**Product**
A ready-built quadcopter with 10-inch propellers for long-range FPV flying. The pilot adds a battery, straps and a radio.

**Who needs it and why**
Pilots who cruise and film over long distances. They want a craft that arrives tuned, carries a large pack and can be repaired away from a workshop.

**Market**
- 2,000 a year
- Middle price: cost matters, but flight comes first

**Flight**
- Six-cell pack, 22.2 V nominal, up to 1.5 kg with its straps
- 42 N of thrust from each rotor, in bursts of 1.5 s
- Cruise at about 15 m/s in air up to 40 °C, with up to 90 A drawn from the pack
- Motors stop by a radio switch or when the link is lost

**Size and mass**
- 650 x 600 mm at most, measured over the turning propellers
- 190 mm high at most, antennas included
- 1,030 g without battery

**Must fit**
- XT90 battery plug
- Two battery straps, 30 mm wide
- Propellers with a 5 mm bore
- Flight electronics on the 30.5 mm square with M3 screws
- 19 mm camera with M2 side screws, set by hand from 10° down to 35° up
- Video at 5.8 GHz and 2.5 W; control at 915 MHz

**Use and repair**
- Takes off from and lands on grass, gravel or a table
- A broken arm is changed in the field with hand tools and without soldering
- A pack can be changed without touching anything but plug and straps

**Open**
Layout, materials, processes and suppliers are the designer's choice.

**Design reasoning**

## What the brief asks of the structure

Four rotors at 42 N give 168 N. I expect the craft to weigh about 1.125 kg, so with the largest pack it weighs 2.625 kg, or 25.8 N. It hovers on 15 % of its thrust. At full thrust the deck pushes the pack with 168 / 2.625 = 64 N per kilogram, so it must carry 1.5 x 64 = 96 N. The arms see 42 N upward at their tips.

## Where the rotors and the pack go

The pack lies on top, so the craft needs no legs. That puts pack and battery plug at the height of the blades, and the gap between the left and right discs becomes the first size to settle.

| Choice | Taken | Alternative | Why it loses |
|---|---|---|---|
| Rotor pattern | 319 mm across, 265 mm lengthwise | square on the same 415 mm diagonal | leaves 9 mm in plan between plug and each rear disc, against 22 mm |
| Frame | four separate arms | one plate with arms | one broken arm scraps the frame |
| Arm section | 14 x 7 mm, pocketed below | 14 x 5 mm, solid | heavier over the pockets (70 against 49 to 59 mm²) and bends nearly 6 mm instead of 3 |
| Video antenna | leans back 38° | upright | 36.5 + 160 = 196.5 mm, over the height limit |

The discs clear each other by 264.6 - 254 = 10.6 mm front to rear. The leaning antenna also comes upright as the craft pitches forward to cruise.

## Arms that can be changed

Each arm is clamped between a 3 mm main plate above and a 3 mm clamp plate below. One screw goes into a column and one, 9 mm further in, into a press nut. The pointed roots stop 0.2 mm from each other and from a centre key, which backs them up in a crash. To change an arm, the pilot peels off the lead cover, takes out four motor screws and two root screws, and draws the arm outward. The leads stay soldered.

The worst section is near the inner end of the pocket nearest the root, 147 mm from the motor. There 42 x 147 x 4.1 / 260 = 97 MPa, against a yield of about 500 and a fatigue limit of about 160. Even doubled by a notch at a pocket corner or screw hole, it swings by 97 ± 97 MPa, which uses 97/160 + 97/570 = 0.78 of the fatigue strength. The tip rises 42 x 163³ / (3 x 71,000 x 265) = 3.2 mm. With some 0.155 kg at the tip, the arm rings at about 45 Hz. The rotors should pass that frequency well below hover speed.

Carbon laminate is the real rival to aluminium. Over its pockets the arm weighs 0.14 to 0.17 g/mm, about the same as a solid laminate arm. I take 7075-T6 for arms and key because it is equally strong in every direction round the screw holes, and because the arms draw heat from the motor leads. The main, clamp, top and camera plates have no pockets. In aluminium they would weigh about 1.75 times as much, some 65 g more in all, so they are carbon laminate. Laminate doesn't flow round clinched nuts, so the four press nuts are knurled, and their flanges lie on top of the main plate, where the screws pull them tight. The plates' hold on screws and nuts has to be tested.

## Thrust through a 6 mm shaft

The motor drives the propeller directly. At 900 rpm/V its torque constant is 10.6 mN m/A, so 60 A gives 0.64 N m. Moving air for 42 N through a 254 mm disc takes at least 42^1.5 / √(2 x 1.225 x 0.0507) = 772 W. At an estimated 13,000 rpm the shaft gives 0.64 x 1,361 = 870 W. That leaves only about 11 % for blade losses, less than a small propeller usually needs, so 42 N is likely to be missed at this speed and must be measured. The stator must be wound for fewer rpm per volt, which gives more torque at the same 60 A but warms the copper more; how far has to be worked out from that measurement.

The propeller pulls on its nut, and the shaft's end screw passes the pull to the lower of two 6 x 12 x 4 mm bearings. That bearing is pushed up against a shoulder in the motor base. Torque goes from the magnets through a steel flux ring and the bell straight to the hub, so the shaft's press fit doesn't carry it. An O-ring under the shaft's collar takes up the bearings' play.

## Current, heat and stopping

The speed controller gives 60 A a motor, and 65 A for 5 s, or 260 A in all. The plug is rated at 90 A, which leaves no margin, so its heating at that current in 40 °C air has to be measured. The flight controller therefore allows 260 A for 2 s and then holds the pack to 90 A. Two finned heat sinks cover the 24 transistors. I estimate 17 W on the board at 90 A and 35 to 45 K over the passing air, plus 10 K for a burst. In 40 °C air that comes to 95 °C, just under the 100 °C at which the controller turns a motor down. With one motor turned down the craft rolls over and falls, so the flight controller reads the bridges' temperatures back over the motors' signal wires and lowers all four together from 90 °C. A burst warms the bridges by some 5 K a second, which leaves it 2 s to act. At 90 A they reach at most 40 + 45 = 85 °C, so cruise keeps its current, but in air above 90 - 55 = 35 °C a burst can be cut short. At 40 °C a 1.5 s burst would end at 85 + 7.5 = 92.5 °C, so the heat sinks must be enlarged to run at least 2.5 K cooler. The board depends on the air of flight.

There is no fuse or main switch. The radio switch and failsafe disarm, and the plug isolates.

## Leads and antennas

Motor leads (16 AWG) lie on the arms under covers and arch round the columns to the board. The 10 AWG battery leads run under the top plate, are tied to the tail mount and rise through a lined notch. Camera, receiver and transmitter plugs have three, four and five ways, so they can't be swapped. The transmitter's fins point down at a vent in the main plate. The 915 MHz dipole sits low at the tail, away from the video antenna's cap.

## Pieces and how they are made

| Piece | Material | Process | What it asks of the shape |
|---|---|---|---|
| Arms, key | 7075-T6 | routed, anodised | flat outlines; pockets from one side |
| Frame and camera plates | carbon laminate | routed | flat outlines; drilled reliefs at tab slots |
| Columns | 6061-T6 | turned | round, tapped at both ends |
| Motor base, bell | 7075-T6 | turned, then milled | seats on one axis; windows cut along it |
| Flux ring | mild steel S235 | turned from tube, plated | plain steps |
| Shaft | stainless 420 | turned, hardened, ground | relief grooves beside ground seats |
| Propellers, magnet cage | PA6-GF30 | moulded | draft; hub cored from below |
| Tail mount | PA12 | powder printed | snap fingers and slots without slides |
| Heat sinks | 6063-T6 | extruded, sawn | one section throughout |
| Lead covers | PC | extruded, cut | one section throughout |
| Battery pad | rubber | die-cut | one thickness |
| Control boards | FR4 | etched, reflowed | 30.5 mm hole square |

At 8,000 propellers a year the moulds are justified. At 2,000 tail mounts, printing avoids a mould with several slides. Stators, bearings, magnets, camera, transmitter, receiver, antennas, plug and screws are bought.

## Building and servicing it

1. Build and balance the rotors, then fit them into their bases.
2. Stand the outer screws in the clamp plate; drop the arms over them, lay the key between and add the main plate; spin on the columns.
3. Screw on the motors, fit the speed controller, solder the leads and stick on the covers.
4. Fit flight controller, transmitter, receiver, camera and tail mount.
5. Thread the battery leads through the mount, then solder on the plug.
6. Fit top plate and pad, load the tune, set the current and temperature limits, try the failsafe, and fit the propellers last.

## Check against the brief

| Target | Verdict |
|---|---|
| 650 x 600 mm swept | met: 573 x 519 mm |
| 190 mm high | met: 166 mm |
| 1,030 g | **missed**: about 1,125 g estimated |
| 1.5 kg pack | to be tested in laminate: about 96 MPa in the top plate at 96 N |
| Two 30 mm straps | met: 63 mm free between the arm columns, 47 mm behind them |
| 42 N a rotor | arms met at 97 MPa; plates to be tested; thrust **missed** by estimate with the present winding, and to be measured |
| 1.5 s bursts | limit set at 2 s, but 1.5 s **missed** by estimate in air above 90 - 52.5 = 37.5 °C until the heat sinks are enlarged; heating and the joint lowering of all four motors to be tested |
| 15 m/s, 90 A, 40 °C | to be tested; some 5 K in hand below the joint limit, none after a burst |
| Stop by switch or lost link | to be tested on every craft |
| Camera 10° down to 35° up | met: 16° down, 40° up |
| Plug, bore, 30.5 mm square, 19 mm camera | met: XT90H; 5.03 mm bore on a 5 mm stud; 30.5 mm hole squares for M3; 19 mm between the camera plates |
| 2.5 W video, 915 MHz control | rated units fitted; range to be tested |
| Arm change without soldering | leads stay soldered; press nuts to be tested in laminate |
| Pack change by plug and straps | met |
| Grass, gravel, table | to be tested |
| Middle price at 2,000 a year | not costed; parts and labour to be worked out before release |
| Arrives tuned | not shown: a tune has to be flown with the largest pack, then loaded on every craft |

These weak spots stay open:
- The craft stands on the clamp plate's screw heads, with the motor screws only 3 mm off a flat floor. Landings on gravel must show whether it needs feet.
- The battery plug doesn't pass through the tail mount, so changing the mount or the speed controller means unsoldering it. For repairs away from a workshop, the mount's eye should open to one side; the speed controller's own leads would still need a soldering iron.
- Full current in still air would overheat the speed controller. A bench run has to prove that the 90 °C limit prevents it.
- Even with laminate plates the craft is 1,125 - 1,030 = 95 g too heavy; lighter motors would cost thrust, so the mass waits for your answer.

The model that follows doesn't yet have the new winding, the larger heat sinks or the tail mount's open eye, which hold up its release. Is 1,125 g light enough for you, or would you give up thrust for a lighter craft?

design.py (build123d, millimetres) builds the pieces and their assembly, and ends with product, the parts list, where each made piece names the folder of its shop programs. Its other words: bodies: what moves as one, the first standing still; joins: how the copies of a body hold; joints: a tree, each at 0 in the pose drawn; holds_by: the pair that keeps a setting, or hand, or load; stops: copies that meet at the end of a range; cables: drawn only; order: each copy with the way it comes from, and how far; show: about six seconds of the product at work; carries: the load of its use; yearly: how many are made in a year; spec: the ratings, loads, sizes and flows of such a product; drives: what moves each axis; tools: tool points with their payload; balances: it walks, flies, swims or balances. Part 1 of 2:

FILE: design.py
"""Long-range FPV quadcopter, 10 inch. The nose points to -y; the floor is z = 0."""
import math

from build123d import *


# ---------------------------------------------------------------- frame
FRAME_SHEET = "aluminium 7075-T6"  # arms and key
PLATE_SHEET = "carbon fibre laminate"  # main, clamp, top and camera plates
HEAD_H, HEAD_D = 1.65, 5.7  # ISO 7380 M3; the craft stands on these heads
CLAMP_T, ARM_T, MAIN_T, TOP_T, CHEEK_T, PAD_T = 3, 7, 3, 2, 2.5, 3
COLUMN_L, COLUMN_D, COLUMN_WAIST, COLUMN_END, COLUMN_TAPER = 28, 6, 5, 6, 1.5
COLUMN_THREAD = 8.5
COLUMN_KNURL = 4  # a grip for the pliers at each end, drawn plain
Z_CLAMP = HEAD_H
Z_ARM = Z_CLAMP + CLAMP_T
Z_MAIN = Z_ARM + ARM_T
Z_BAY = Z_MAIN + MAIN_T
Z_TOP = Z_BAY + COLUMN_L
Z_DECK = Z_TOP + TOP_T
M3, M3_CORE, M3_CLEAR, M3_CLOSE, M2, M2_CLEAR = 3, 2.5, 3.2, 3.1, 2, 2.2
NOSE_COLUMN, ARM_COLUMN, TAIL_COLUMN = (16, -82), (20, 34.5), (11.5, 107)
STACK_PITCH, SMALL_PITCH = 30.5, 20  # the standard squares of flight electronics
NOSE_BAY_Y, VTX_Y = -56, 72
NUT_SHANK_D, NUT_SHANK_L, NUT_D, NUT_H = 4.2, 1.5, 6.3, 1.5  # knurled M3 press nut
DRIVER_HOLE, CENTRE_HOLE = 6.5, 8
RELIEF_D, TAB_PLAY = 1.6, 0.25

ARM_ANGLE, ARM_REACH, ARM_W = 35, 170.5, 14  # the reach runs from the column to the motor
ARM_SCREW_PITCH = 9
ARM_POCKETS, POCKET_L, POCKET_DEEP, POCKET_R = {-44: 9.5, -87: 8.5, -130: 7.5}, 40, 5.2, 3  # middle: width, in the underside
COS_ARM, SIN_ARM = math.cos(math.radians(ARM_ANGLE)), math.sin(math.radians(ARM_ANGLE))
MOTOR_X, MOTOR_Y = ARM_COLUMN[0] + ARM_REACH * COS_ARM, ARM_COLUMN[1] + ARM_REACH * SIN_ARM
ARM_NUT = (ARM_COLUMN[0] - ARM_SCREW_PITCH * COS_ARM, ARM_COLUMN[1] - ARM_SCREW_PITCH * SIN_ARM)
ROOT_PLAY = 0.1  # between the roots and the key
ROOT_TIP = -ARM_REACH - (ARM_COLUMN[0] - ROOT_PLAY) / COS_ARM
ROOT_BEVEL = ARM_W / 2 * SIN_ARM / COS_ARM  # the pointed root butts on its neighbour
KEY_Y = ARM_COLUMN[1] - ARM_COLUMN[0] * SIN_ARM / COS_ARM - ROOT_PLAY
KEY_W, KEY_WAIST, KEY_SLOPE = 16, 13, 90 - 2 * ARM_ANGLE
MOTOR_PCD, SHAFT_HOLE = 19, 9  # the 19 mm motor foot
PAD_HALF, TIP_X = 11.5, 25

# Half outlines as (x, y, corner radius); the other half is their mirror image.
ARM_HALF = [(0, ROOT_TIP, 0.5), (ARM_W / 2, ROOT_TIP + ROOT_BEVEL, 2), (ARM_W / 2, -21, 20), (PAD_HALF, -11, 6), (PAD_HALF, -4.5, 3),
            (PAD_HALF - 1.2, 0, 4), (PAD_HALF, 4.5, 3), (PAD_HALF, 9, 5), (4, TIP_X, 1.5)]
ARM_WINDOW = [(6, 11.5, 1.6), (0, 24, 1.6)]
KEY_HALF = [(0, -KEY_Y, 1), (KEY_W / 2, -KEY_Y + KEY_W / 2 * math.tan(math.radians(KEY_SLOPE)), 1), (KEY_WAIST / 2, 0, 30),
            (KEY_W / 2, KEY_Y - KEY_W / 2 * math.tan(math.radians(KEY_SLOPE)), 1), (0, KEY_Y, 1)]
WAIST = [(26, -41, 5), (26, -28, 8), (23, -14, 30), (23, 14, 30), (26, 28, 8), (26, 41, 5)]
CLAMP_HALF = [(0, -37, 20), (16, -44, 5), *WAIST, (16, 44, 5), (0, 37, 20)]
MAIN_HALF = [(14, -96.5, 2), (20, -85, 3), (20, -52, 12), *WAIST, (19, 54, 12), (19, 96, 20), (16, 112, 4), (6, 112, 3), (0, 106, 5)]
NOTCH_W, NOTCH_Y, NOTCH_R = 14, 95, 5  # the battery leads' way through the top plate
NOTCH_LIP, NOTCH_PLAY = 1, 0.3  # a lip of the tail mount keeps them off the plate's edge
NOTCH_RIM = NOTCH_LIP + NOTCH_PLAY
TOP_HALF = [(0, -80, 5), (9, -90, 3), (15.5, -90, 4), (20.5, -84, 4), (20.5, -60, 30), (23.5, -40, 10), (23.5, -30, 10), (21, -20, 20), (21, 14, 20),
            (23.5, 29, 10), (23.5, 41, 10), (18, 62, 20), (18, 105, 4), (14.5, 112, 3), (NOTCH_W / 2 + NOTCH_RIM, 112, 2),
            (NOTCH_W / 2 + NOTCH_RIM, NOTCH_Y - NOTCH_RIM, NOTCH_R + NOTCH_RIM)]
PAD_HALF_OUTLINE = [(0, -30, 10), (20.5, -21, 3), (20.5, 26, 2), (13, 34.5, 3), (21, 43, 2), (21, 48, 5), (17.5, 61, 10), (17.5, 79, 2), (0, 82, 20)]
ARROW = [(0, -61, 0.8), (5.5, -51.5, 0.8), (0, -53, 4)]  # the window that points forward
VENT = [(0, -10, 2), (8, 0, 2), (0, 10, 2)]
TOP_VENTS_Y, MAIN_VENTS_Y = (-8, 16, 58), (VTX_Y,)
CAP_AT, TIE_HOLE, TIE_SPAN = (8, 44), 3.5, 15  # the capacitor's middle, and the holes for its tie

# ---------------------------------------------------------------- camera
CAMERA_W, CAMERA_Y, CAMERA_Z, CAMERA_TILT = 19, -91, 30, 10  # the 19 mm micro camera bay
CAMERA_FRONT, CAMERA_NOSE, LENS_D, LENS_REACH, GLASS_D = 2.5, 2.5, 14, 10.5, 8.5
CAMERA_BACK, CAMERA_THREAD = 12.5, 4.5
# It tilts up until its back meets the main plate, and down until it meets the top plate.
CAMERA_UP, CAMERA_DOWN = (math.degrees(math.asin(room / math.hypot(CAMERA_BACK, CAMERA_W / 2)) - math.atan2(CAMERA_W / 2, CAMERA_BACK))
                          for room in (CAMERA_Z - Z_BAY, Z_TOP - CAMERA_Z))
CHEEK_X = (CAMERA_W + CHEEK_T) / 2
TOP_TAB, LOW_TAB = (-81, -76), (-90, -79)
CHEEK_NOSE, CHEEK_BROW, CHEEK_CHIN, CHEEK_BACK = -103.5, -91.5, -96, -73.5
CHEEK_SLOT, CHEEK_SLOT_Y = (6, M2_CLEAR), -84.5
CHEEK_WINDOW = [(-87, 39.5, 1), (-79.5, 33, 1), (-77, 39.5, 1)]

# ---------------------------------------------------------------- motor 3215; heights from the arm's top
STATOR_D, STATOR_H, STATOR_Z, TEETH, POLES = 32, 15, 8.5, 12, 14
YOKE_D, TOOTH_W, SHOE_T, SLOT_GAP = 18, 3, 1, 1.6
COIL_IN, COIL_OUT, COIL_END, COIL_GAP = 9.3, 14.6, 2.2, 0.4
BEARING_BORE, BEARING_D, BEARING_W, RING_IN, RING_OUT, BALL_D = 6, 12, 4, 7.8, 10, 1.6  # MR126ZZ
LOW_BEARING_Z, TUBE_TOP, TUBE_D, TUBE_BORE, SHOULDER_D = 2.5, 24.5, 14, 10.6, 15.6
GLUE_GAP, PRESS, RING_PRESS, SEAT_FIT, LEAD_IN = 0.04, 0.03, 0.1, 0.01, 0.3  # fits on the diameter, and the chamfer of seats
JOURNAL_D = BEARING_BORE - 0.01  # g6: the rotor slides in and out, and no force goes through the balls
O_RING_BORE, O_RING_CORD, O_RING_ROOM = 5.5, 1, 0.75  # squeezed between collar and upper inner ring, it takes up the bearings' play and preloads both with about 9 N
SHAFT_LOW, COLLAR_Z = LOW_BEARING_Z, TUBE_TOP + O_RING_ROOM
BASE_D, BASE_FOOT_D, BASE_H, BASE_FOOT_H, BASE_RIM = 36, 25, 5.5, 1, 1
BASE_WINDOW_W, BASE_WINDOW_IN, BASE_WINDOW_OUT, BASE_WINDOW_R, BASE_NOTCH_W = 8, 8.5, 15, 2, 10
BELL_D, BELL_LOW, BELL_RIM, BELL_EDGE, BELL_BORE = 40, 7.5, 28.3, 0.8, 38.4
RIM_D, BOSS_D, BOSS_FOOT, SEAT_Z, FACET = 35, 14, 31, 35, 1.7
SERRATIONS, SERRATION_DEEP = 20, 0.35  # they bite into the propeller's hub, so that it can't slip and undo its nut
ROOF_Z, ROOF_EDGE_Z, RING_TOP = 28, 26.3, 24
SPOKE_PAIRS, SPOKE_W, SPOKE_SPREAD, WINDOW_IN, WINDOW_OUT, WINDOW_R, EYE_R = 5, 1.4, 14, 8.3, 17.2, 1.4, 0.85
RING_BORE = 35.2  # 1.6 of iron behind magnets 1.3 thick carries their flux under its knee
LIP_BORE, LIP_T, LIP_EDGE = 34, 1, 0.7
AIR_GAP, MAGNET_ANGLE = 0.3, 20
CAGE_BORE, CAGE_T, CAGE_PLAY, RIB_T, RIB_W, RIB_H = STATOR_D + 2 * AIR_GAP, 1, 0.1, 0.9, 1.4, 3
GATE_ROOM = 0.5  # a flat on the cage's rim keeps the gate's vestige off the flux ring
PUTTY_H, PUTTY_Z = 4, (12, 19.5)  # the two planes in which a rotor is balanced
COLLAR_D, STUD_D, STUD_PITCH, STUD_Z, THREAD_Z, SHAFT_TOP = 7.8, 5, 0.8, 34.5, 40, 51  # M5 propeller stud; two full turns stand out of a low lock nut
GROOVE_W, GROOVE_D, END_THREAD, END_DRILL = 1.1, 5.6, 6, 8.5
WASHER_T, WASHER_D = 0.5, 7  # ISO 7089 M3

# ---------------------------------------------------------------- propeller 10 x 4.5 x 3
PROP_D, PROP_PITCH, BLADES, THRUST = 254, 114, 3, 42  # newtons at 60 A and 22.2 V
HUB_D, HUB_H, HUB_BORE, HUB_DRAFT = 20, 8, 5.03, 1
HUB_BOSS_D, HUB_WALL, HUB_RIB, HUB_POCKETS = 11, 2, 1.4, 6  # solid under the nut's flange, and cored from below round it
BLADE_LAND, BLADE_CAMBER, ROOT_ANGLE, BLADE_TIP_W, BLADE_TIP_R = 0.6, 0.035, 23, 7, 3
# radius, width in plan, thickness, height of the chord's middle over the hub's middle
BLADE = [(6, 13, 4.6, 0), (15, 17.9, 3.8, 0.2), (34, 23.2, 2.8, 0.7), (60, 20.8, 2.2, 0.6), (90, 16, 1.7, 0.6), (116, 11.7, 1.2, 0.6), (128, 9.6, 1, 0.6)]
LOCKNUT_FLANGE, LOCKNUT_AF, LOCKNUT_HEX, LOCKNUT_H = 11, 8, 4.2, 5.8
# side (x, y), the angle of one blade, and 1 if it turns anticlockwise from above
ROTORS = {"front left": (1, -1, 27, 1), "front right": (-1, -1, 35, -1), "rear right": (-1, 1, 89, 1), "rear left": (1, 1, 97, -1)}

# ---------------------------------------------------------------- leads on the arms; places along the arm from the motor
LEAD_D, LEAD_PITCH, TAIL_U, TAIL_Z = 3, 3.1, -12, 3.4  # 16 AWG in silicone
COVER_L, COVER_W, COVER_H, COVER_U = 52, 13, 4.6, -102
COVER_FOOT, COVER_SHOULDER, COVER_CROWN = 1, (5.6, 3.7), 3.2
COVER_WAY, COVER_WAY_BEVEL = (9.6, 3.4), 0.8  # open to the arm
SLEEVE_FROM, SLEEVE_TO, SLEEVE_WALL = -19, -35, 0.4

# ---------------------------------------------------------------- electronics
PACK_VOLTS, MOTOR_AMPS, PLUG_AMPS = 25.2, 60, 90  # six full cells; what one drive carries without a pause, and what the flight controller lets all four take together
BOARD_T, BOARD_HOLE, BOARD_R = 1.6, 4, 3
GROMMET_D, GROMMET_SHORT, GROMMET_LONG, STACK_NUT_H = 6, 3, 4.4, 2.4
Z_ESC = Z_BAY + STACK_NUT_H + GROMMET_SHORT
Z_FC = Z_ESC + BOARD_T + 2 * GROMMET_LONG
ESC_W, ESC_L, FC_W = 44, 60, 42
PHASE_X, PHASE_Y, BATTERY_PAD, CAP_PAD = 20, (2, 6, 10), (6.6, 26.2), (3.7, 28.4)
FET_SIZE, FET_X, FET_PITCH = (6.15, 5.15, 1), 8.3, 5.8  # SuperSO8
FET_Y = [(k + 0.5) * FET_PITCH for k in range(3)]
COOLER_W, COOLER_L, COOLER_H, COOLER_BASE, COOLER_FIN, COOLER_FINS, COOLER_PAD = 23, 35, 3, 1, 1, 9, 0.5
COOLER_STEP = 0.5  # a channel in the base keeps it off the ceramic capacitors, which stand higher than the transistors
CAP_D, CAP_L, CAP_PITCH, CAP_LEG, CAP_BEND, CAP_REACH, CAP_LEAD_D = 12.6, 20, 5, 0.6, 1.5, 3, 1.6
TAPE, TAPE_T, TAPE_DENT = (10, 14), 2, 0.5
Z_CAP = Z_BAY + TAPE_T - TAPE_DENT + CAP_D / 2
SH_PITCH, SH_DEEP, SH_H, SH_OUT, WIRE_D = 1, 4.25, 2.9, 2, 0.8  # JST SH
REAR_SOCKET_X, SOCKET_IN = 4.5, 0.5
USB_W, USB_H, USB_L, USB_OUT = 8.94, 3.2, 7.3, 1  # USB-C
VTX_W, SPACER_L, SPACER_D, SINK_H, SINK_BASE, SHIELD_H, FINS = 36, 8, 6, 5.5, 2, 5, 9
VTX_SOCKET_X, VTX_COAX_X, COAX_D, THIN_COAX_D = -8.5, -6, 2, 1.2
Z_VTX = Z_BAY + SPACER_L
RX_SIZE, RX_AT, RX_TAPE_Y = (12, 21, 4), (11.5, 66), 68
Z_RX = Z_VTX + BOARD_T + SHIELD_H + TAPE_T

# ---------------------------------------------------------------- tail
PLUG_W, PLUG_T, PLUG_L, PLUG_KEY, PLUG_WALL, PLUG_DEEP = 21, 10, 20, 2.5, 1, 11  # XT90
SHEATH_L, SHEATH_W, PIN_D, PIN_PITCH = 11, 17.5, 4.5, 11
SEAM, LATCH_SIZE, LATCH_AT = 0.5, (2, 1), (5, 1.5)
PLUG_AT, PLUG_LEAN = (0, 114.5, 53.5), 43
BATTERY_LEAD_D, BATTERY_LEAD_X, TIED_X = 5.2, 5, 2.7  # 10 AWG
TIE_W, TIE_T, TIE_HEAD, TIE_PLAY = 2.5, 1, (3.6, 5, 4.7), 0.4  # 2.5 mm cable ties
LINER_T, LINER_W, LINER_Y, LINER_EDGE, TONGUE_Y, LEAD_TIE_Y, TIE_GROOVE = 2.5, 20, 92, 2, 85, 88.5, 1.2  # the shelf that the battery leads are tied under
TIED_Z = Z_TOP - LINER_T - BATTERY_LEAD_D / 2
AERIAL_AT, AERIAL_LEAN, AERIAL_L, STALK_D = (0, 115.5, 36.5), 38, 160, 4
FERRULE_D, SOCKET_L, SOCKET_D, AERIAL_CAP_D, AERIAL_CAP_L = 6, 12, 9.5, 13, 14
BARB, BARB_Z, BARB_RAMP, BARB_BACK = 0.3, 7.5, 2, 0.5  # the ferrule snaps behind the socket's four fingers
SOCKET_PLAY, FINGER_GRIP, FINGER_ROOT, SLIT_W = 0.2, 0.08, 2.5, 0.8
MOUNT_H, SLEEVE_D, SLEEVE_BORE, MOUNT_WALL = 20.5, 8.6, 6.3, 2
FOOT_D = 8  # nylon doesn't cling to the columns as TPU does, so two feet stand on the main plate and the top plate holds the mount down
Z_MOUNT = Z_TOP - MOUNT_H
HOOD_W, HOOD_L, HOOD_H, HOOD_FRONT = 25, 20, 18.5, 4.7
DIPOLE_AT, DIPOLE_SPAN, DIPOLE_DROOP, DIPOLE_D, DIPOLE_CAP = (0, 133, 11.5), 143, 6.5, 1.5, (2.6, 11)
DIPOLE_HUB_D, DIPOLE_HUB_L, DIPOLE_BLOCK, DIPOLE_STEM = 4.5, 22, 6, 7
SADDLE_W, SADDLE_D = 7, 7.2

LOW = (Align.CENTER, Align.CENTER, Align.MIN)
HIGH = (Align.CENTER, Align.CENTER, Align.MAX)


def mirrored(half):
    """A whole outline from its +x half."""
    return [*half, *[(-x, y, r) for x, y, r in reversed(half) if x]]


def pair(x, y):
    return [(x, y), (-x, y)]


def four(x, y):
    return [*pair(x, -y), *pair(x, y)]


def square(pitch, y=0):
    return [(a, y + b) for a, b in four(pitch / 2, pitch / 2)]


def outline(corners):
    """A face within straight lines, each corner rounded by its own radius."""
    with BuildSketch(mode=Mode.PRIVATE) as sketch:
        Polygon(*[c[:2] for c in corners], align=None)
        for x, y, r in corners:
            if r:
                fillet(sketch.vertices().sort_by_distance((x, y, 0))[0], r)
    face = sketch.sketch.face()
    return face if face.normal_at().Z > 0 else -face


def section(points):
    """A face in the XZ plane from (radius, height) points, to be revolved."""
    return Face(Wire.make_polygon([(r, 0, z) for r, z in points]))


def tab_slot(tab):
    """Middle, size and corners of the slots for a camera plate's tab."""
    width, length, y = CHEEK_T + TAB_PLAY, tab[1] - tab[0] + TAB_PLAY, sum(tab) / 2
    inset = RELIEF_D / 4
    corners = [(x + a, y + b) for x in (CHEEK_X, -CHEEK_X) for a, b in four(width / 2 - inset, length / 2 - inset)]
    return pair(CHEEK_X, y), (width, length), corners


COLUMNS = [*pair(*NOSE_COLUMN), *four(*ARM_COLUMN), *pair(*TAIL_COLUMN)]
END_COLUMNS = [*pair(*NOSE_COLUMN), *pair(*TAIL_COLUMN)]
MOTOR_HOLES = four(*[MOTOR_PCD / 2 * math.sqrt(0.5)] * 2)
CHEEK_RELIEFS = [(y + s * RELIEF_D / 4, z) for tab, z in ((TOP_TAB, Z_TOP + RELIEF_D / 4), (LOW_TAB, Z_BAY - RELIEF_D / 4)) for y, s in zip(tab, (-1, 1))]
CHEEK = [(CHEEK_NOSE, CAMERA_Z, 2), (CHEEK_CHIN, Z_BAY, 1), (LOW_TAB[0], Z_BAY, 0), (LOW_TAB[0], Z_MAIN + 0.3, 0.5), (LOW_TAB[1], Z_MAIN + 0.3, 0.5),
         (LOW_TAB[1], Z_BAY, 0), (CHEEK_BACK, Z_BAY, 0.5), (CHEEK_BACK - 3, CAMERA_Z - 3, 10), (CHEEK_BACK, Z_TOP, 0.5), (TOP_TAB[1], Z_TOP, 0),
         (TOP_TAB[1], Z_DECK, 0.5), (TOP_TAB[0], Z_DECK, 0.5), (TOP_TAB[0], Z_TOP, 0), (CHEEK_BROW, Z_TOP, 1)]
# Drilled holes of each plate, by diameter. The plates' own y runs along the craft, the arm's along the arm.
ARM_HOLES = {M3_CLOSE: [(0, -ARM_REACH), (0, -ARM_REACH - ARM_SCREW_PITCH)], M3_CLEAR: MOTOR_HOLES}
CLAMP_HOLES = {M3_CLOSE: [*four(*ARM_COLUMN), *four(*ARM_NUT)]}
MAIN_HOLES = {M3_CLOSE: four(*ARM_COLUMN), NUT_SHANK_D: four(*ARM_NUT), M3_CLEAR: [*END_COLUMNS, *square(STACK_PITCH), *square(STACK_PITCH, VTX_Y)],
              TIE_HOLE: [(CAP_AT[0], CAP_AT[1] + s * TIE_SPAN / 2) for s in (1, -1)], M2_CLEAR: square(SMALL_PITCH, NOSE_BAY_Y), RELIEF_D: tab_slot(LOW_TAB)[2]}
TOP_HOLES = {M3_CLEAR: COLUMNS, RELIEF_D: tab_slot(TOP_TAB)[2]}
CHEEK_HOLES = {M2_CLEAR: [(CAMERA_Y, CAMERA_Z)], RELIEF_D: CHEEK_RELIEFS}


def drilled(holes):
    """The circles of a plate's drilled holes."""
    return [Pos(x, y) * Face(Wire.make_circle(d / 2)) for d, places in holes.items() for x, y in places]


# ================================================================ frame
def arm_pockets():
    with BuildSketch(mode=Mode.PRIVATE) as pockets:
        for middle, width in ARM_POCKETS.items():
            with Locations((0, middle)):
                RectangleRounded(width, POCKET_L, POCKET_R)
    return pockets.sketch


def make_arm():
    with BuildPart() as arm:
        with BuildSketch():
            add(outline(mirrored(ARM_HALF)))
            add(outline(mirrored(ARM_WINDOW)), mode=Mode.SUBTRACT)
            Circle(SHAFT_HOLE / 2, mode=Mode.SUBTRACT)  # clears the shaft's end screw
            add(drilled(ARM_HOLES), mode=Mode.SUBTRACT)
        extrude(amount=ARM_T)
        extrude(arm_pockets(), amount=POCKET_DEEP, mode=Mode.SUBTRACT)
    return arm.part


def make_centre_key():
    with BuildPart() as key:
        with BuildSketch():
            add(outline(mirrored(KEY_HALF)))
            Circle(CENTRE_HOLE / 2, mode=Mode.SUBTRACT)
        extrude(amount=ARM_T)
    return key.part


def make_clamp_plate():
    with BuildPart() as plate:
        with BuildSketch():
            add(outline(mirrored(CLAMP_HALF)))
            Circle(CENTRE_HOLE / 2, mode=Mode.SUBTRACT)
            with Locations(square(STACK_PITCH)):
                Circle(DRIVER_HOLE / 2, mode=Mode.SUBTRACT)  # the stack screws pass here
            add(drilled(CLAMP_HOLES), mode=Mode.SUBTRACT)
        extrude(amount=CLAMP_T)
    return plate.part


def make_main_plate():
    places, size, _ = tab_slot(LOW_TAB)
    with BuildPart() as plate:
        with BuildSketch():
            add(outline(mirrored(MAIN_HALF)))
            add(outline(mirrored(ARROW)), mode=Mode.SUBTRACT)
            Circle(CENTRE_HOLE / 2, mode=Mode.SUBTRACT)
            add([Pos(0, y) * outline(mirrored(VENT)) for y in MAIN_VENTS_Y], mode=Mode.SUBTRACT)
            with Locations(places):
                Rectangle(*size, mode=Mode.SUBTRACT)
            add(drilled(MAIN_HOLES), mode=Mode.SUBTRACT)
        extrude(amount=MAIN_T)
    return plate.part


def make_top_plate():
    places, size, _ = tab_slot(TOP_TAB)
    with BuildPart() as plate:
        with BuildSketch():
            add(outline(mirrored(TOP_HALF)))
            add(outline(mirrored(ARROW)), mode=Mode.SUBTRACT)
            add([Pos(0, y) * outline(mirrored(VENT)) for y in TOP_VENTS_Y], mode=Mode.SUBTRACT)
            with Locations(places):
                Rectangle(*size, mode=Mode.SUBTRACT)
            add(drilled(TOP_HOLES), mode=Mode.SUBTRACT)
        extrude(amount=TOP_T)
    return plate.part


def make_camera_plate():
    """Drawn flat: its x is the craft's y, its y the craft's z."""
    with BuildPart() as plate:
        with BuildSketch():
            add(outline(CHEEK))
            add(outline(CHEEK_WINDOW), mode=Mode.SUBTRACT)
            with Locations((CHEEK_SLOT_Y, CAMERA_Z)):
                SlotOverall(*CHEEK_SLOT, mode=Mode.SUBTRACT)  # takes a longer camera
            add(drilled(CHEEK_HOLES), mode=Mode.SUBTRACT)
        extrude(amount=CHEEK_T)
    return plate.part


def make_column():
    r, waist = COLUMN_D / 2, COLUMN_WAIST / 2
    half = [(M3_CORE / 2, COLUMN_THREAD), (M3 / 2, COLUMN_THREAD), (M3 / 2, 0), (r - LEAD_IN, 0), (r, LEAD_IN), (r, COLUMN_END), (waist, COLUMN_END + COLUMN_TAPER)]
    with BuildPart() as column:
        revolve(section([*half, *[(x, COLUMN_L - z) for x, z in reversed(half)]]), Axis.Z)
    return column.part


def make_battery_pad():
    with BuildPart() as pad:
        extrude(outline(mirrored(PAD_HALF_OUTLINE)), amount=PAD_T)
    return pad.part


def cover_profile():
    """A crowned channel that stands on two feet."""
    x, z = COVER_WAY[0] / 2, COVER_WAY[1]
    half = [(x - COVER_WAY_BEVEL, z), (x, z - COVER_WAY_BEVEL), (x, 0), (COVER_W / 2, 0), (COVER_W / 2, COVER_FOOT), COVER_SHOULDER, (COVER_CROWN, COVER_H)]
    return [*half, *[(-x, z) for x, z in reversed(half)]]


def make_lead_cover():
    with BuildPart() as cover:
        with BuildSketch():
            Polygon(*cover_profile(), align=None)
        extrude(amount=COVER_L)
    return cover.part


def lead_height(u):
    """Height of the motor leads over the arm inside their sleeve."""
    low = LEAD_D / 2 + SLEEVE_WALL + 0.1
    return TAIL_Z + (low - TAIL_Z) * (u - SLEEVE_FROM) / (SLEEVE_TO - SLEEVE_FROM)


def make_lead_sleeve():
    wide, high = 2 * LEAD_PITCH + LEAD_D + 0.2, LEAD_D + 0.2
    with BuildPart() as sleeve:
        with BuildSketch(Plane.XZ.offset(-SLEEVE_FROM)):
            with Locations((0, lead_height(SLEEVE_FROM))):
                SlotOverall(wide + 2 * SLEEVE_WALL, high + 2 * SLEEVE_WALL)
                SlotOverall(wide, high, mode=Mode.SUBTRACT)
        way = Vector(0, SLEEVE_TO - SLEEVE_FROM, lead_height(SLEEVE_TO) - lead_height(SLEEVE_FROM))
        extrude(amount=way.length, dir=way.normalized())
    return sleeve.part


# ================================================================ motor
def base_windows():
    """Three cooling windows, and the notch toward -y where the leads leave."""
    with BuildSketch(mode=Mode.PRIVATE) as windows:
        with PolarLocations((BASE_WINDOW_IN + BASE_WINDOW_OUT) / 2, 3, 0, 270):
            RectangleRounded(BASE_WINDOW_OUT - BASE_WINDOW_IN, BASE_WINDOW_W, BASE_WINDOW_R)
        with Locations((0, -BASE_WINDOW_IN)):
            RectangleRounded(BASE_NOTCH_W, BASE_D / 2 - BASE_WINDOW_IN + 2 * BASE_WINDOW_R, BASE_WINDOW_R, align=(Align.CENTER, Align.MAX))
    return windows.sketch


def make_motor_base():
    seat, bore, tube = (BEARING_D - SEAT_FIT) / 2, TUBE_BORE / 2, (TUBE_D - GLUE_GAP) / 2
    with BuildPart() as base:
        revolve(section([(seat + LEAD_IN, 0), (BASE_FOOT_D / 2, 0), (BASE_FOOT_D / 2, BASE_FOOT_H), (BASE_D / 2, BASE_H - BASE_RIM), (BASE_D / 2, BASE_H),
                         (SHOULDER_D / 2, BASE_H), (SHOULDER_D / 2, STATOR_Z), (tube, STATOR_Z), (tube, TUBE_TOP - LEAD_IN), (tube - LEAD_IN, TUBE_TOP),
                         (seat + LEAD_IN, TUBE_TOP), (seat, TUBE_TOP - LEAD_IN), (seat, TUBE_TOP - BEARING_W), (bore, TUBE_TOP - BEARING_W),
                         (bore, LOW_BEARING_Z + BEARING_W), (seat, LOW_BEARING_Z + BEARING_W), (seat, LEAD_IN)]), Axis.Z)
        extrude(base_windows(), amount=BASE_H, mode=Mode.SUBTRACT)
        with Locations(MOTOR_HOLES):
            Cylinder(M3 / 2, BASE_H, align=LOW, mode=Mode.SUBTRACT)
    return base.part


def bell_windows():
    """The openings between the twin spokes: five wide ones, and five eyes inside the pairs."""
    root, end = Vector(BOSS_D / 2, 0), Vector(RIM_D / 2, 0).rotate(Axis.Z, SPOKE_SPREAD)
    spokes = [Rot(0, 0, 360 / SPOKE_PAIRS * k) * Pos((root.X + end.X) / 2, side * end.Y / 2) * Rot(0, 0, side * math.degrees(math.atan2(end.Y, end.X - root.X)))
              for k in range(SPOKE_PAIRS) for side in (1, -1)]
    with BuildSketch(mode=Mode.PRIVATE) as openings:
        Circle(WINDOW_OUT)
        Circle(WINDOW_IN, mode=Mode.SUBTRACT)
        with Locations(spokes):
            Rectangle((end - root).length + 2, SPOKE_W, mode=Mode.SUBTRACT)
    faces = openings.sketch.faces().sort_by(SortBy.AREA)
    return [f.fillet_2d(WINDOW_R, f.vertices()) for f in faces[SPOKE_PAIRS:]], [f.fillet_2d(EYE_R, f.vertices()) for f in faces[:SPOKE_PAIRS]]


def make_bell():
    r, bore, shaft = BELL_D / 2, BELL_BORE / 2, BEARING_BORE / 2
    wide, eyes = bell_windows()
    with BuildPart() as bell:
        revolve(section([(bore + LEAD_IN, BELL_LOW), (r, BELL_LOW), (r, BELL_RIM - BELL_EDGE), (r - BELL_EDGE, BELL_RIM), (RIM_D / 2, BELL_RIM), (BOSS_D / 2, BOSS_FOOT),
                         (BOSS_D / 2, SEAT_Z - LEAD_IN), (BOSS_D / 2 - LEAD_IN, SEAT_Z), (shaft, SEAT_Z), (shaft, ROOF_Z + LEAD_IN), (shaft + LEAD_IN, ROOF_Z), (BOSS_D / 2, ROOF_Z),
                         (RIM_D / 2, ROOF_EDGE_Z), (RIM_D / 2, RING_TOP + 0.5), (bore, RING_TOP + 0.5), (bore, BELL_LOW + LEAD_IN)]), Axis.Z)
        extrude([*wide, *eyes], amount=SEAT_Z, dir=(0, 0, 1), mode=Mode.SUBTRACT)
        with PolarLocations(r - FACET, SPOKE_PAIRS, 180 / SPOKE_PAIRS):  # facets of the rim, between the pairs of spokes
            with Locations(Location((0, 0, BELL_RIM), (0, 45, 0))):
                Box(4 * FACET, BELL_D, FACET, align=LOW, mode=Mode.SUBTRACT)
        with PolarLocations(BOSS_D / 4 + shaft / 2, SERRATIONS):
            with Locations(Location((0, 0, SEAT_Z), (45, 0, 0))):
                Box(BOSS_D / 2 - shaft + 2 * LEAD_IN, *[SERRATION_DEEP * math.sqrt(2)] * 2, mode=Mode.SUBTRACT)
    return bell.part


def make_flux_ring():
    r, low = (BELL_BORE + RING_PRESS) / 2, BELL_LOW - LIP_T
    with BuildPart() as ring:
        revolve(section([(LIP_BORE / 2, low), (BELL_D / 2 - LIP_EDGE, low), (BELL_D / 2, low + LIP_EDGE), (BELL_D / 2, BELL_LOW), (r, BELL_LOW), (r, RING_TOP - LEAD_IN),
                         (r - LEAD_IN, RING_TOP), (RING_BORE / 2, RING_TOP), (RING_BORE / 2, BELL_LOW), (LIP_BORE / 2, BELL_LOW)]), Axis.Z)
    return ring.part


def make_magnet_cage():
    outer = (RING_BORE - CAGE_PLAY) / 2
    with BuildPart() as cage:
        Cylinder(outer, CAGE_T, align=LOW)
        Cylinder(CAGE_BORE / 2, CAGE_T, align=LOW, mode=Mode.SUBTRACT)
        split(bisect_by=Plane.YZ.offset(RING_BORE / 2 - GATE_ROOM), keep=Keep.BOTTOM)
        with BuildSketch(Plane.XY.offset(CAGE_T)):
            with PolarLocations((outer + CAGE_BORE / 2) / 2, POLES, 180 / POLES):
                Rectangle(RIB_T, RIB_W)
        extrude(amount=RIB_H, taper=1)
    return cage.part


def lining(angle, height):
    """A sector of the room between the air gap and the flux ring, about +x."""
    inner, outer = STATOR_D / 2 + AIR_GAP, (RING_BORE - GLUE_GAP) / 2
    with BuildPart() as sector:
        revolve(section([(inner, 0), (outer, 0), (outer, height), (inner, height)]).rotate(Axis.Z, -angle / 2), Axis.Z, angle)
    return sector.part


def make_magnet():
    return lining(MAGNET_ANGLE, STATOR_H)


def make_balancing_putty():  # between two magnets; its place and size differ from rotor to rotor
    return lining(360 / POLES - MAGNET_ANGLE, PUTTY_H)


def make_shaft():
    r, tight, groove, collar, stud, low = JOURNAL_D / 2, (BEARING_BORE + PRESS) / 2, GROOVE_D / 2, COLLAR_D / 2, STUD_D / 2, SHAFT_LOW
    point = M3_CORE / 2 / math.tan(math.radians(59))
    with BuildPart() as shaft:
        revolve(section([(M3 / 2, low), (r - LEAD_IN, low), (r, low + LEAD_IN), (r, COLLAR_Z - GROOVE_W), (groove, COLLAR_Z - GROOVE_W), (groove, COLLAR_Z), (collar, COLLAR_Z),
                         (collar, ROOF_Z), (groove, ROOF_Z), (groove, ROOF_Z + GROOVE_W), (tight, ROOF_Z + GROOVE_W), (tight, STUD_Z - LEAD_IN), (tight - LEAD_IN, STUD_Z), (stud, STUD_Z),
                         (stud, SHAFT_TOP - 0.6), (stud - 0.6, SHAFT_TOP), (0, SHAFT_TOP), (0, low + END_DRILL + point), (M3_CORE / 2, low + END_DRILL),
                         (M3_CORE / 2, low + END_THREAD), (M3 / 2, low + END_THREAD)]), Axis.Z)
    return shaft.part


def make_preload_ring():
    with BuildPart() as o_ring:
        Torus((O_RING_BORE + O_RING_CORD) / 2, O_RING_CORD / 2)
    return o_ring.part


def make_stator_core():  # the stack of 0.2 laminations is drawn as one
    with BuildPart() as core:
        with BuildSketch():
            Circle(STATOR_D / 2)
            Circle(STATOR_D / 2 - SHOE_T, mode=Mode.SUBTRACT)
            with PolarLocations(STATOR_D / 2, TEETH, 180 / TEETH):
                Rectangle(3 * SHOE_T, SLOT_GAP, mode=Mode.SUBTRACT)
            with PolarLocations((STATOR_D - SHOE_T) / 4, TEETH):
                Rectangle((STATOR_D - SHOE_T) / 2, TOOTH_W)
            Circle(YOKE_D / 2)
            Circle(TUBE_D / 2, mode=Mode.SUBTRACT)
        extrude(amount=STATOR_H)
    return core.part


def make_winding():
    """Twelve coils in the order AabBCcaABbcC, the wires that link them, and three tails toward -y."""
    spread = math.tan(math.pi / TEETH)
    with BuildPart() as coil:
        for r in (COIL_IN, COIL_OUT):
            with BuildSketch(Plane.YZ.offset(r)):
                with Locations((0, STATOR_H / 2)):
                    RectangleRounded(2 * r * spread - COIL_GAP, STATOR_H + 2 * COIL_END, COIL_END - 0.4)
        loft(ruled=True)
        Box(STATOR_D, TOOTH_W, STATOR_H, align=LOW, mode=Mode.SUBTRACT)
    with BuildPart() as winding:
        with PolarLocations(0, TEETH):
            add(coil.part)
        with BuildSketch(Plane.XY.offset(0.2 - COIL_END)):
            Circle(COIL_IN + 2.2)
            Circle(COIL_IN + 0.4, mode=Mode.SUBTRACT)
        extrude(amount=1)
        with Locations([(k * LEAD_PITCH, TAIL_U + 1, TAIL_Z - STATOR_Z - 0.8) for k in (-1, 0, 1)]):
            Box(1.6, 2, STATOR_Z - TAIL_Z - COIL_END + 1.5, align=LOW)
    return winding.part


def ring(bore, outside, height):
    with BuildPart() as part:
        Cylinder(outside / 2, height, align=LOW)
        Cylinder(bore / 2, height, align=LOW, mode=Mode.SUBTRACT)
    return part.part


def make_bearing_inner():
    with BuildPart() as inner:
        add(ring(BEARING_BORE, RING_IN, BEARING_W))
        with Locations((0, 0, BEARING_W / 2)):
            Torus((BEARING_BORE + BEARING_D) / 4, BALL_D / 2 + 0.01, mode=Mode.SUBTRACT)
    return inner.part


def make_bearing_outer():  # with its shields, and its balls drawn as one ring
    with BuildPart() as outer:
        add(ring(RING_IN + 0.2, BEARING_D, BEARING_W))
        with Locations((0, 0, 0), (0, 0, BEARING_W)):
            Cylinder(RING_OUT / 2, 0.6, mode=Mode.SUBTRACT)
        with Locations((0, 0, BEARING_W / 2)):
            Torus((BEARING_BORE + BEARING_D) / 4, BALL_D / 2)
    return outer.part


# ================================================================ propeller
def blade_lines(row, hand):
    """Points of a blade's back, face and middle line, from the trailing to the leading edge. The blade lies along +x."""
    radius, width, thick, lift = row
    slope = min(PROP_PITCH / (2 * math.pi * radius), math.tan(math.radians(ROOT_ANGLE)))
    back, face, middle = [], [], []
    for s in (1, 0.85, 0.68, 0.5, 0.34, 0.2, 0.1, 0.04, 0):  # share of the chord behind the leading edge
        y = width * (0.5 - s)
        z = HUB_H / 2 + lift + slope * y + BLADE_CAMBER * width * (4 * s * (1 - s) - 0.6)
        half = BLADE_LAND / 2 + (thick - BLADE_LAND) / 2 * 3.1 * s ** 0.65 * (1 - s) / 1.04
        back.append((radius, hand * y, z + half))
        face.append((radius, hand * y, z - half))
        middle.append((radius, hand * y, z))
    return back, face, middle


def blade_section(row, hand):
    back, face, _ = blade_lines(row, hand)
    steps = [abs(p[1] - back[0][1]) / row[1] for p in back]
    return Wire([Edge.make_spline(back, parameters=steps), Edge.make_line(back[-1], face[-1]),
                 Edge.make_spline(face, parameters=steps).reversed(), Edge.make_line(face[0], back[0])])


def hub_pocket():
    """One of the drafted pockets between the hub's ribs."""
    with BuildPart(mode=Mode.PRIVATE) as pocket:
        for z in (0, HUB_H - HUB_WALL):
            inset, half = z * math.tan(math.radians(HUB_DRAFT)), 180 / HUB_POCKETS
            with BuildSketch(Plane.XY.offset(z)) as plan:
                Circle(HUB_D / 2 - HUB_WALL - inset)
                Circle(HUB_BOSS_D / 2 + inset, mode=Mode.SUBTRACT)
                with Locations(((HUB_RIB / 2 + inset) / math.sin(math.radians(half)), 0)):
                    Polygon((0, 0), *[(HUB_D, s * HUB_D * math.tan(math.radians(half))) for s in (-1, 1)], align=None, mode=Mode.INTERSECT)
                fillet(plan.vertices(), 0.8)
        loft(ruled=True)
    return pocket.part


def propeller(hand, bored=True):
    """hand 1 turns anticlockwise from above."""
    tip = PROP_D / 2
    plan = outline([(0, -HUB_D, 0), (tip - HUB_D, -HUB_D, 0), (tip, -BLADE_TIP_W / 2, BLADE_TIP_R), (tip, BLADE_TIP_W / 2, BLADE_TIP_R), (tip - HUB_D, HUB_D, 0), (0, HUB_D, 0)])
    with BuildPart() as blade:
        loft([Face(blade_section(row, hand)) for row in BLADE])
        extrude(plan, amount=2 * HUB_H, both=True, mode=Mode.INTERSECT)
    pocket = hub_pocket()
    narrow = HUB_D / 2 - HUB_H / 2 * math.tan(math.radians(HUB_DRAFT))
    with BuildPart() as prop:
        revolve(section([(0, 0), (narrow, 0), (HUB_D / 2, HUB_H / 2), (narrow, HUB_H), (0, HUB_H)]), Axis.Z)
        with PolarLocations(0, BLADES):
            add(blade.part)
        with PolarLocations(0, HUB_POCKETS, 180 / HUB_POCKETS):
            add(pocket, mode=Mode.SUBTRACT)
        if bored:
            Cylinder(HUB_BORE / 2, HUB_H, align=LOW, mode=Mode.SUBTRACT)
    return prop.part


def make_propeller_ccw():
    return propeller(1)


def make_propeller_cw():
    return propeller(-1)


def make_propeller_nut():
    with BuildPart() as nut:
        with BuildSketch():
            RegularPolygon(LOCKNUT_AF / 2, 6, major_radius=False)
        extrude(amount=LOCKNUT_HEX)
        revolve(section([(0, 0), (LOCKNUT_FLANGE / 2, 0), (LOCKNUT_FLANGE / 2, 0.7), (LOCKNUT_AF / 2 - 0.2, 1.6), (LOCKNUT_AF / 2 - 0.2, LOCKNUT_H), (0, LOCKNUT_H)]), Axis.Z)
        fillet(nut.edges().group_by(Axis.Z)[-1], 0.8)
        Cylinder(STUD_D / 2, LOCKNUT_H, align=LOW, mode=Mode.SUBTRACT)
    return nut.part


# ================================================================ electronics
def make_speed_controller():
    with BuildPart() as board:
        with BuildSketch():
            RectangleRounded(ESC_W, ESC_L, BOARD_R)
            add(drilled({BOARD_HOLE: square(STACK_PITCH)}), mode=Mode.SUBTRACT)
        extrude(amount=BOARD_T)
    return board.part


def make_power_transistor():
    with BuildPart() as transistor:
        Box(*FET_SIZE, align=LOW)
    return transistor.part


def make_thermal_pad():
    with BuildPart() as pad:
        Box(FET_SIZE[0], COOLER_L, COOLER_PAD, align=LOW)
    return pad.part


def cooler_profile():
    """A comb on the x axis, whose base steps up on both sides of the middle fin."""
    pitch = (COOLER_W - COOLER_FIN) / (COOLER_FINS - 1)
    fins = [(COOLER_W / 2 - k * pitch - across, z) for k in range(COOLER_FINS) for across, z in ((0, COOLER_BASE), (0, COOLER_H), (COOLER_FIN, COOLER_H), (COOLER_FIN, COOLER_BASE))]
    half = pitch - COOLER_FIN / 2
    fins = [(x, z + COOLER_STEP if z == COOLER_BASE and abs(x) < pitch else z) for x, z in fins]
    return [(COOLER_W / 2, 0), *fins[1:-1], (-COOLER_W / 2, 0), (-half, 0), (-half, COOLER_STEP), (half, COOLER_STEP), (half, 0)]


def make_bridge_heat_sink():
    with BuildPart() as sink:
        with BuildSketch():
            Polygon(*cooler_profile(), align=None)
        extrude(amount=COOLER_L / 2, both=True)
    return sink.part


def make_flight_controller():
    with BuildPart() as board:
        with BuildSketch():
            RectangleRounded(FC_W, FC_W, BOARD_R)
            add(drilled({BOARD_HOLE: square(STACK_PITCH)}), mode=Mode.SUBTRACT)
        extrude(amount=BOARD_T)
    return board.part


def make_grommet():
    """The board lies from z = 0 up; the long flange is above it."""
    r, waist, top = GROMMET_D / 2, BOARD_HOLE / 2, BOARD_T + GROMMET_LONG
    with BuildPart() as grommet:
        revolve(section([(M3 / 2, -GROMMET_SHORT), (r - 0.5, -GROMMET_SHORT), (r, 0.5 - GROMMET_SHORT), (r, 0), (waist, 0), (waist, BOARD_T), (r, BOARD_T),
                         (r, top - 0.5), (r - 0.5, top), (M3 / 2, top)]), Axis.Z)
    return grommet.part


def make_capacitor():
    """Along x; its legs, one over the other at the -x end, are bent toward -y."""
    with BuildPart() as cap:
        Cylinder(CAP_D / 2, CAP_L, rotation=(0, 90, 0))
        fillet(cap.edges().filter_by(GeomType.CIRCLE), 0.8)
        for z in (CAP_PITCH / 2, -CAP_PITCH / 2):
            with BuildLine():
                FilletPolyline((-CAP_L / 2, 0, z), (-CAP_L / 2 - CAP_BEND, 0, z), (-CAP_L / 2 - CAP_BEND, -CAP_REACH, z), radius=CAP_BEND / 2)
            with BuildSketch(Plane.YZ.offset(-CAP_L / 2)):
                with Locations((0, z)):
                    Circle(CAP_LEG / 2)
            sweep()
    return cap.part


def cable_tie(half, lock):
    """Drawn tight round the mirrored half outline. lock: where its head sits, with x pointing outward."""
    loop = outline(mirrored(half))
    with BuildPart() as tie:
        with BuildSketch():
            add(Face(loop.outer_wire().offset_2d(TIE_T)))
            add(loop, mode=Mode.SUBTRACT)
        extrude(amount=TIE_W / 2, both=True, dir=(0, 0, 1))
        with Locations(lock):
            Box(*TIE_HEAD, align=(Align.MIN, Align.CENTER, Align.CENTER))
    return tie.part


def make_cable_tie():  # round the capacitor and through the main plate
    r = CAP_D / 2
    return cable_tie([(r, Z_MAIN - Z_CAP, 0.1), (r, r, r - 0.01)], Pos(-r - TIE_T / 2, -TIE_HEAD[1] / 2 - TIE_T) * Rot(0, 0, 180))


def make_lead_tie():  # round both battery leads and the tail mount's tongue
    r = BATTERY_LEAD_D / 2
    return cable_tie([(TIED_X + r, -r, r), (TIED_X + r, r + LINER_T - TIE_GROOVE, 0.1)], Pos(-TIED_X - r - TIE_T / 2, 0) * Rot(0, 0, 180))


def make_dipole_tie():
    """Round the dipole's hub and its saddle."""
    top, low = SADDLE_D / 2, DIPOLE_HUB_D / 2
    return cable_tie([(0, -low / math.sqrt(1 - (low / top) ** 2), low), (top, 0, 0), (top, top, top - 0.01)], Pos(top + TIE_T / 2, 0))


def make_tape():
    with BuildPart() as strip:
        Box(*TAPE, TAPE_T, align=LOW)
    return strip.part


def socket(ways):
    """A side-entry JST SH socket on z = 0; its mouth lies at y = 0 and looks to -y."""
    with BuildPart() as body:
        Box(ways * SH_PITCH + 2, SH_DEEP, SH_H, align=(Align.CENTER, Align.MIN, Align.MIN))
        with Locations((0, 0, 0.5)):
            Box(ways * SH_PITCH + 0.6, SH_DEEP - 1.25, SH_H - 1, align=(Align.CENTER, Align.MIN, Align.MIN), mode=Mode.SUBTRACT)
    return body.part


def plug(ways):
    """Its plug, as it sits in the socket."""
    with BuildPart() as body:
        with Locations((0, 0, 0.5 - PRESS / 2)):
            Box(ways * SH_PITCH + 0.6 + PRESS, SH_DEEP - 1.25, SH_H - 1 + PRESS, align=(Align.CENTER, Align.MIN, Align.MIN))
        with Locations((0, 0, 0.1)):
            Box(ways * SH_PITCH + 1.6, SH_OUT, SH_H - 0.2, align=(Align.CENTER, Align.MAX, Align.MIN))
    return body.part


def make_socket_8():
    return socket(8)


def make_plug_8():
    return plug(8)


def make_socket_5():
    return socket(5)


def make_plug_5():
    return plug(5)


def make_socket_4():
    return socket(4)


def make_plug_4():
    return plug(4)


def make_socket_3():
    return socket(3)


def make_plug_3():
    return plug(3)


def make_usb_socket():
    with BuildPart() as usb:
        with BuildSketch(Plane.XZ):
            with Locations((0, USB_H / 2)):
                SlotOverall(USB_W, USB_H)
        extrude(amount=-USB_L)
        with BuildSketch(Plane.XZ):
            with Locations((0, USB_H / 2)):
                SlotOverall(USB_W - 0.6, USB_H - 0.6)
                Rectangle(6.7, 0.7, mode=Mode.SUBTRACT)
        extrude(amount=1 - USB_L, mode=Mode.SUBTRACT)
    return usb.part


def make_vtx_board():
    with BuildPart() as board:
        with BuildSketch():
            RectangleRounded(VTX_W, VTX_W, 2.5)
            add(drilled({M3_CLEAR: square(STACK_PITCH)}), mode=Mode.SUBTRACT)
        extrude(amount=BOARD_T)
    return board.part


def vtx_plan():
    with BuildSketch(mode=Mode.PRIVATE) as plan:
        Rectangle(VTX_W - 1, VTX_W - 1)
        with Locations(square(VTX_W)):
            RectangleRounded(12.6, 12.6, 2, mode=Mode.SUBTRACT)
    return plan.sketch


def make_vtx_sink():
    """Under the board, over the main plate's vent, with its fins along the flight."""
    with BuildPart() as sink:
        extrude(vtx_plan(), amount=-SINK_H)
        with Locations((0, 0, -SINK_BASE)):
            with GridLocations(VTX_W / (FINS + 1), 0, FINS - 1, 1):
                Box(2, VTX_W, SINK_H, align=HIGH, mode=Mode.SUBTRACT)
    return sink.part

def make_vtx_shield():
    """The flat lid, which stands clear of the chips."""
    with BuildPart() as shield:
        extrude(vtx_plan(), amount=SHIELD_H)
        chamfer(shield.edges().group_by(Axis.Z)[-1], 0.4)
        with Locations((VTX_SOCKET_X, -VTX_W / 2, 0), (VTX_COAX_X, VTX_W / 2, 0)):
            Box(8.4, 2 * SH_DEEP + 1, SHIELD_H, align=LOW, mode=Mode.SUBTRACT)  # bays of the two sockets
    return shield.part


def make_coax_plug():
    """Looking to +y."""
    with BuildPart() as mmcx:  # an MMCX plug and its socket, which snap apart, are drawn as one
        Box(3.6, 4, 3.6, align=(Align.CENTER, Align.MAX, Align.MIN))
        with BuildSketch(Plane.XZ):
            with Locations((0, 1.8)):
                Circle(1.6)
        extrude(amount=-5)
    return mmcx.part


def make_receiver():
    with BuildPart() as receiver:
        Box(*RX_SIZE, align=LOW)
        fillet(receiver.edges().filter_by(Axis.Y), 1.2)
    return receiver.part


def make_camera():
    """About its pivot, looking to -y."""
    with BuildPart() as camera:
        with BuildSketch(Plane.XZ.offset(CAMERA_FRONT)) as face:
            RectangleRounded(CAMERA_W, CAMERA_W, 2)
        extrude(amount=-CAMERA_FRONT - CAMERA_BACK)
        extrude(face.sketch, amount=CAMERA_NOSE, taper=40)
        with BuildSketch(Plane.XZ.offset(CAMERA_FRONT + 0.8)):  # facets above and below the lens
            for up in (1, -1):
                for x in (-4.5, 0, 4.5):
                    with Locations((x, up * 8)):
                        Triangle(a=3.6, B=50, C=50, rotation=180 * ((up > 0) != (x == 0)), align=Align.CENTER)
        extrude(amount=CAMERA_NOSE, mode=Mode.SUBTRACT)
        with BuildSketch(Plane.XZ):
            Circle(LENS_D / 2 - 1)
        extrude(amount=CAMERA_FRONT + CAMERA_NOSE + 1)
        with BuildSketch(Plane.XZ.offset(CAMERA_FRONT + CAMERA_NOSE + 1)):
            Circle(LENS_D / 2)
        extrude(amount=LENS_REACH - CAMERA_FRONT - CAMERA_NOSE - 1)
        chamfer(camera.edges().group_by(Axis.Y)[0], 0.6)
        with BuildSketch(Plane.XZ.offset(LENS_REACH)):
            Circle(GLASS_D / 2)
        extrude(amount=-1.5, mode=Mode.SUBTRACT)
        with Locations([Location((x, 0, 0), (0, 90, 0)) for x in (CAMERA_W / 2, -CAMERA_W / 2)]):
            Cylinder(M2 / 2, 2 * CAMERA_THREAD, mode=Mode.SUBTRACT)
    return camera.part


def make_camera_glass():
    with BuildPart() as glass:
        with BuildSketch():
            with BuildLine():
                Polyline((0, -LENS_REACH), (0, 1.5 - LENS_REACH), (GLASS_D / 2, 1.5 - LENS_REACH), (GLASS_D / 2, 1 - LENS_REACH))
                TangentArc((0, -LENS_REACH), (GLASS_D / 2, 1 - LENS_REACH), tangent=(1, 0))
            make_face()
        revolve(axis=Axis.Y)
    return glass.part


# ================================================================ tail
def plug_plan(inset=0):
    """The XT90's section: two corners are cut, so that it mates one way only."""
    x, y, key = PLUG_W / 2 - inset, PLUG_T / 2 - inset, PLUG_KEY - inset / 2
    return outline([(x, -y, 0.6), (x, y, 0.6), (key - x, y, 0.6), (-x, y - key, 0.6), (-x, key - y, 0.6), (key - x, -y, 0.6)])


def make_battery_plug():
    with BuildPart() as body:
        extrude(Pos(0, 0, SHEATH_L) * plug_plan(), amount=PLUG_L)
        extrude(Pos(0, 0, SHEATH_L + PLUG_L) * plug_plan(PLUG_WALL), amount=-PLUG_DEEP, mode=Mode.SUBTRACT)
        for z, wide, thick in ((0, SHEATH_W, PLUG_T - 1.5), (SHEATH_L - 3, PLUG_W - 0.6, PLUG_T - 0.4), (SHEATH_L, PLUG_W - 0.6, PLUG_T - 0.4)):
            with BuildSketch(Plane.XY.offset(z)):
                RectangleRounded(wide, thick, 2.5)
        loft(ruled=True)
        with Locations([(x, y, SHEATH_L + LATCH_AT[1]) for x, y in four(LATCH_AT[0], PLUG_T / 2)]):
            Box(LATCH_SIZE[0], 2 * PLUG_WALL, LATCH_SIZE[1], mode=Mode.SUBTRACT)  # windows of the sheath's latches
        for z in (SHEATH_L - SEAM, SHEATH_L - 2.5):  # the seam between body and sheath, and the groove under the sheath's rib
            with BuildSketch(Plane.XY.offset(z)):
                Rectangle(PLUG_W, PLUG_T)
                RectangleRounded(PLUG_W - 3 * SEAM, PLUG_T - 2.5 * SEAM, 2.5, mode=Mode.SUBTRACT)
            extrude(amount=SEAM, mode=Mode.SUBTRACT)
        with Locations(pair(BATTERY_LEAD_X, 0)):
            Cylinder(BATTERY_LEAD_D / 2 + 0.3, SHEATH_L - 3, align=LOW, mode=Mode.SUBTRACT)
        with Locations([(x, 0, SHEATH_L - 3) for x in (PIN_PITCH / 2, -PIN_PITCH / 2)]):
            Cylinder(PIN_D / 2, PLUG_L, align=LOW, mode=Mode.SUBTRACT)
    return body.part


def make_plug_pin():
    with BuildPart() as pin:
        Cylinder(PIN_D / 2, PLUG_L + 2, align=LOW)
        fillet(pin.edges().group_by(Axis.Z)[-1], 1)
    return pin.part


def make_video_antenna():
    stalk, cap, foot = STALK_D / 2, AERIAL_CAP_D / 2, AERIAL_L - AERIAL_CAP_L
    with BuildPart() as aerial:
        revolve(section([(0, 0), (FERRULE_D / 2 - 0.5, 0), (FERRULE_D / 2, 0.5), (FERRULE_D / 2, BARB_Z - BARB_RAMP), (FERRULE_D / 2 + BARB, BARB_Z), (FERRULE_D / 2, BARB_Z + BARB_BACK),
                         (FERRULE_D / 2, SOCKET_L), (FERRULE_D / 2 + 0.6, SOCKET_L), (FERRULE_D / 2 + 0.6, SOCKET_L + 2),
                         (stalk, SOCKET_L + 4), (stalk, foot - 6), (stalk + 0.8, foot - 6), (stalk + 1.4, foot - 1), (cap - 1.5, foot - 1), (cap + 0.2, foot + 1), (cap + 0.2, foot + 3),
                         (cap, foot + 3.2), (cap - 0.2, AERIAL_L), (0, AERIAL_L)]), Axis.Z)
        fillet(aerial.edges().group_by(Axis.Z)[-1], 1.5)
    return aerial.part


def make_dipole():
    with BuildPart() as half:
        with BuildLine():
            wire = TangentArc((DIPOLE_HUB_L / 2, 0, 0), (DIPOLE_SPAN / 2, 0, -DIPOLE_DROOP), tangent=(1, 0, 0))
        with BuildSketch(Plane.YZ.offset(DIPOLE_HUB_L / 2)):
            Circle(DIPOLE_D / 2)
        sweep()
        with BuildSketch(Plane(wire @ 1 + wire % 1 * 0.3, z_dir=wire % 1)):
            Circle(DIPOLE_CAP[0] / 2)
        extrude(amount=-DIPOLE_CAP[1])
    with BuildPart() as dipole:
        Cylinder(DIPOLE_HUB_D / 2, DIPOLE_HUB_L, rotation=(0, 90, 0))
        add([half.part, half.part.rotate(Axis.Z, 180)])
        with Locations((0, DIPOLE_HUB_D / 2 + 0.5, 0)):
            Box(DIPOLE_BLOCK - 0.2, DIPOLE_STEM + DIPOLE_HUB_D / 2 + 0.5, DIPOLE_HUB_D + 1, align=(Align.CENTER, Align.MAX, Align.CENTER))
    return dipole.part


MOUNT_AT = Vector(0, TAIL_COLUMN[1], Z_MOUNT)
SOCKET_PLACE = Pos(Vector(AERIAL_AT) - MOUNT_AT) * Rot(-AERIAL_LEAN, 0, 0)
SADDLE_AT = Vector(DIPOLE_AT) - MOUNT_AT
SADDLES_X = [s * (DIPOLE_BLOCK + SADDLE_W) / 2 for s in (1, -1)]


def hood(inset):
    """The quarter-round hood behind the rear columns, or with an inset the room under it."""
    with BuildPart(mode=Mode.PRIVATE) as body:
        with BuildSketch(Plane.YZ):
            Ellipse(HOOD_L - inset, HOOD_H - inset)
            Rectangle(HOOD_L, HOOD_H, align=Align.MIN, mode=Mode.INTERSECT)
        extrude(amount=HOOD_W / 2 - inset, both=True)
    return body.part


def liner():
    """The shelf under the top plate, with the lip that lines the plate's notch and the tongue that the battery leads are tied to."""
    front, under = NOTCH_Y - MOUNT_AT.Y, MOUNT_H - LINER_T
    notch = lambda grow, back: outline(mirrored([(NOTCH_W / 2 + grow, front - grow, NOTCH_R + grow), (NOTCH_W / 2 + grow, back, 0)]))
    tongue, shoulder = TIED_X + BATTERY_LEAD_D / 2, LINER_Y - MOUNT_AT.Y
    with BuildPart(mode=Mode.PRIVATE) as shelf:
        with BuildSketch(Plane.XY.offset(under)):
            add(outline(mirrored([(tongue, TONGUE_Y - MOUNT_AT.Y, 1), (tongue, shoulder, 1), (LINER_W / 2, shoulder, 3), (LINER_W / 2, 0, 0)])))
        extrude(amount=LINER_T)
        extrude(Pos(0, 0, MOUNT_H) * notch(NOTCH_LIP, SLEEVE_D / 4), amount=TOP_T)
        extrude(Pos(0, 0, under) * notch(0, SLEEVE_D), amount=LINER_T + TOP_T, mode=Mode.SUBTRACT)
        fillet(shelf.edges().group_by(Axis.Z)[0].filter_by(lambda edge: abs(edge.center().X) < NOTCH_W / 2 + 0.1 and edge.center().Y > front - 0.1), LINER_EDGE)
        with Locations((0, LEAD_TIE_Y - MOUNT_AT.Y, MOUNT_H)):
            Box(LINER_W, TIE_W + TIE_PLAY, TIE_GROOVE, align=HIGH, mode=Mode.SUBTRACT)
    return shelf.part
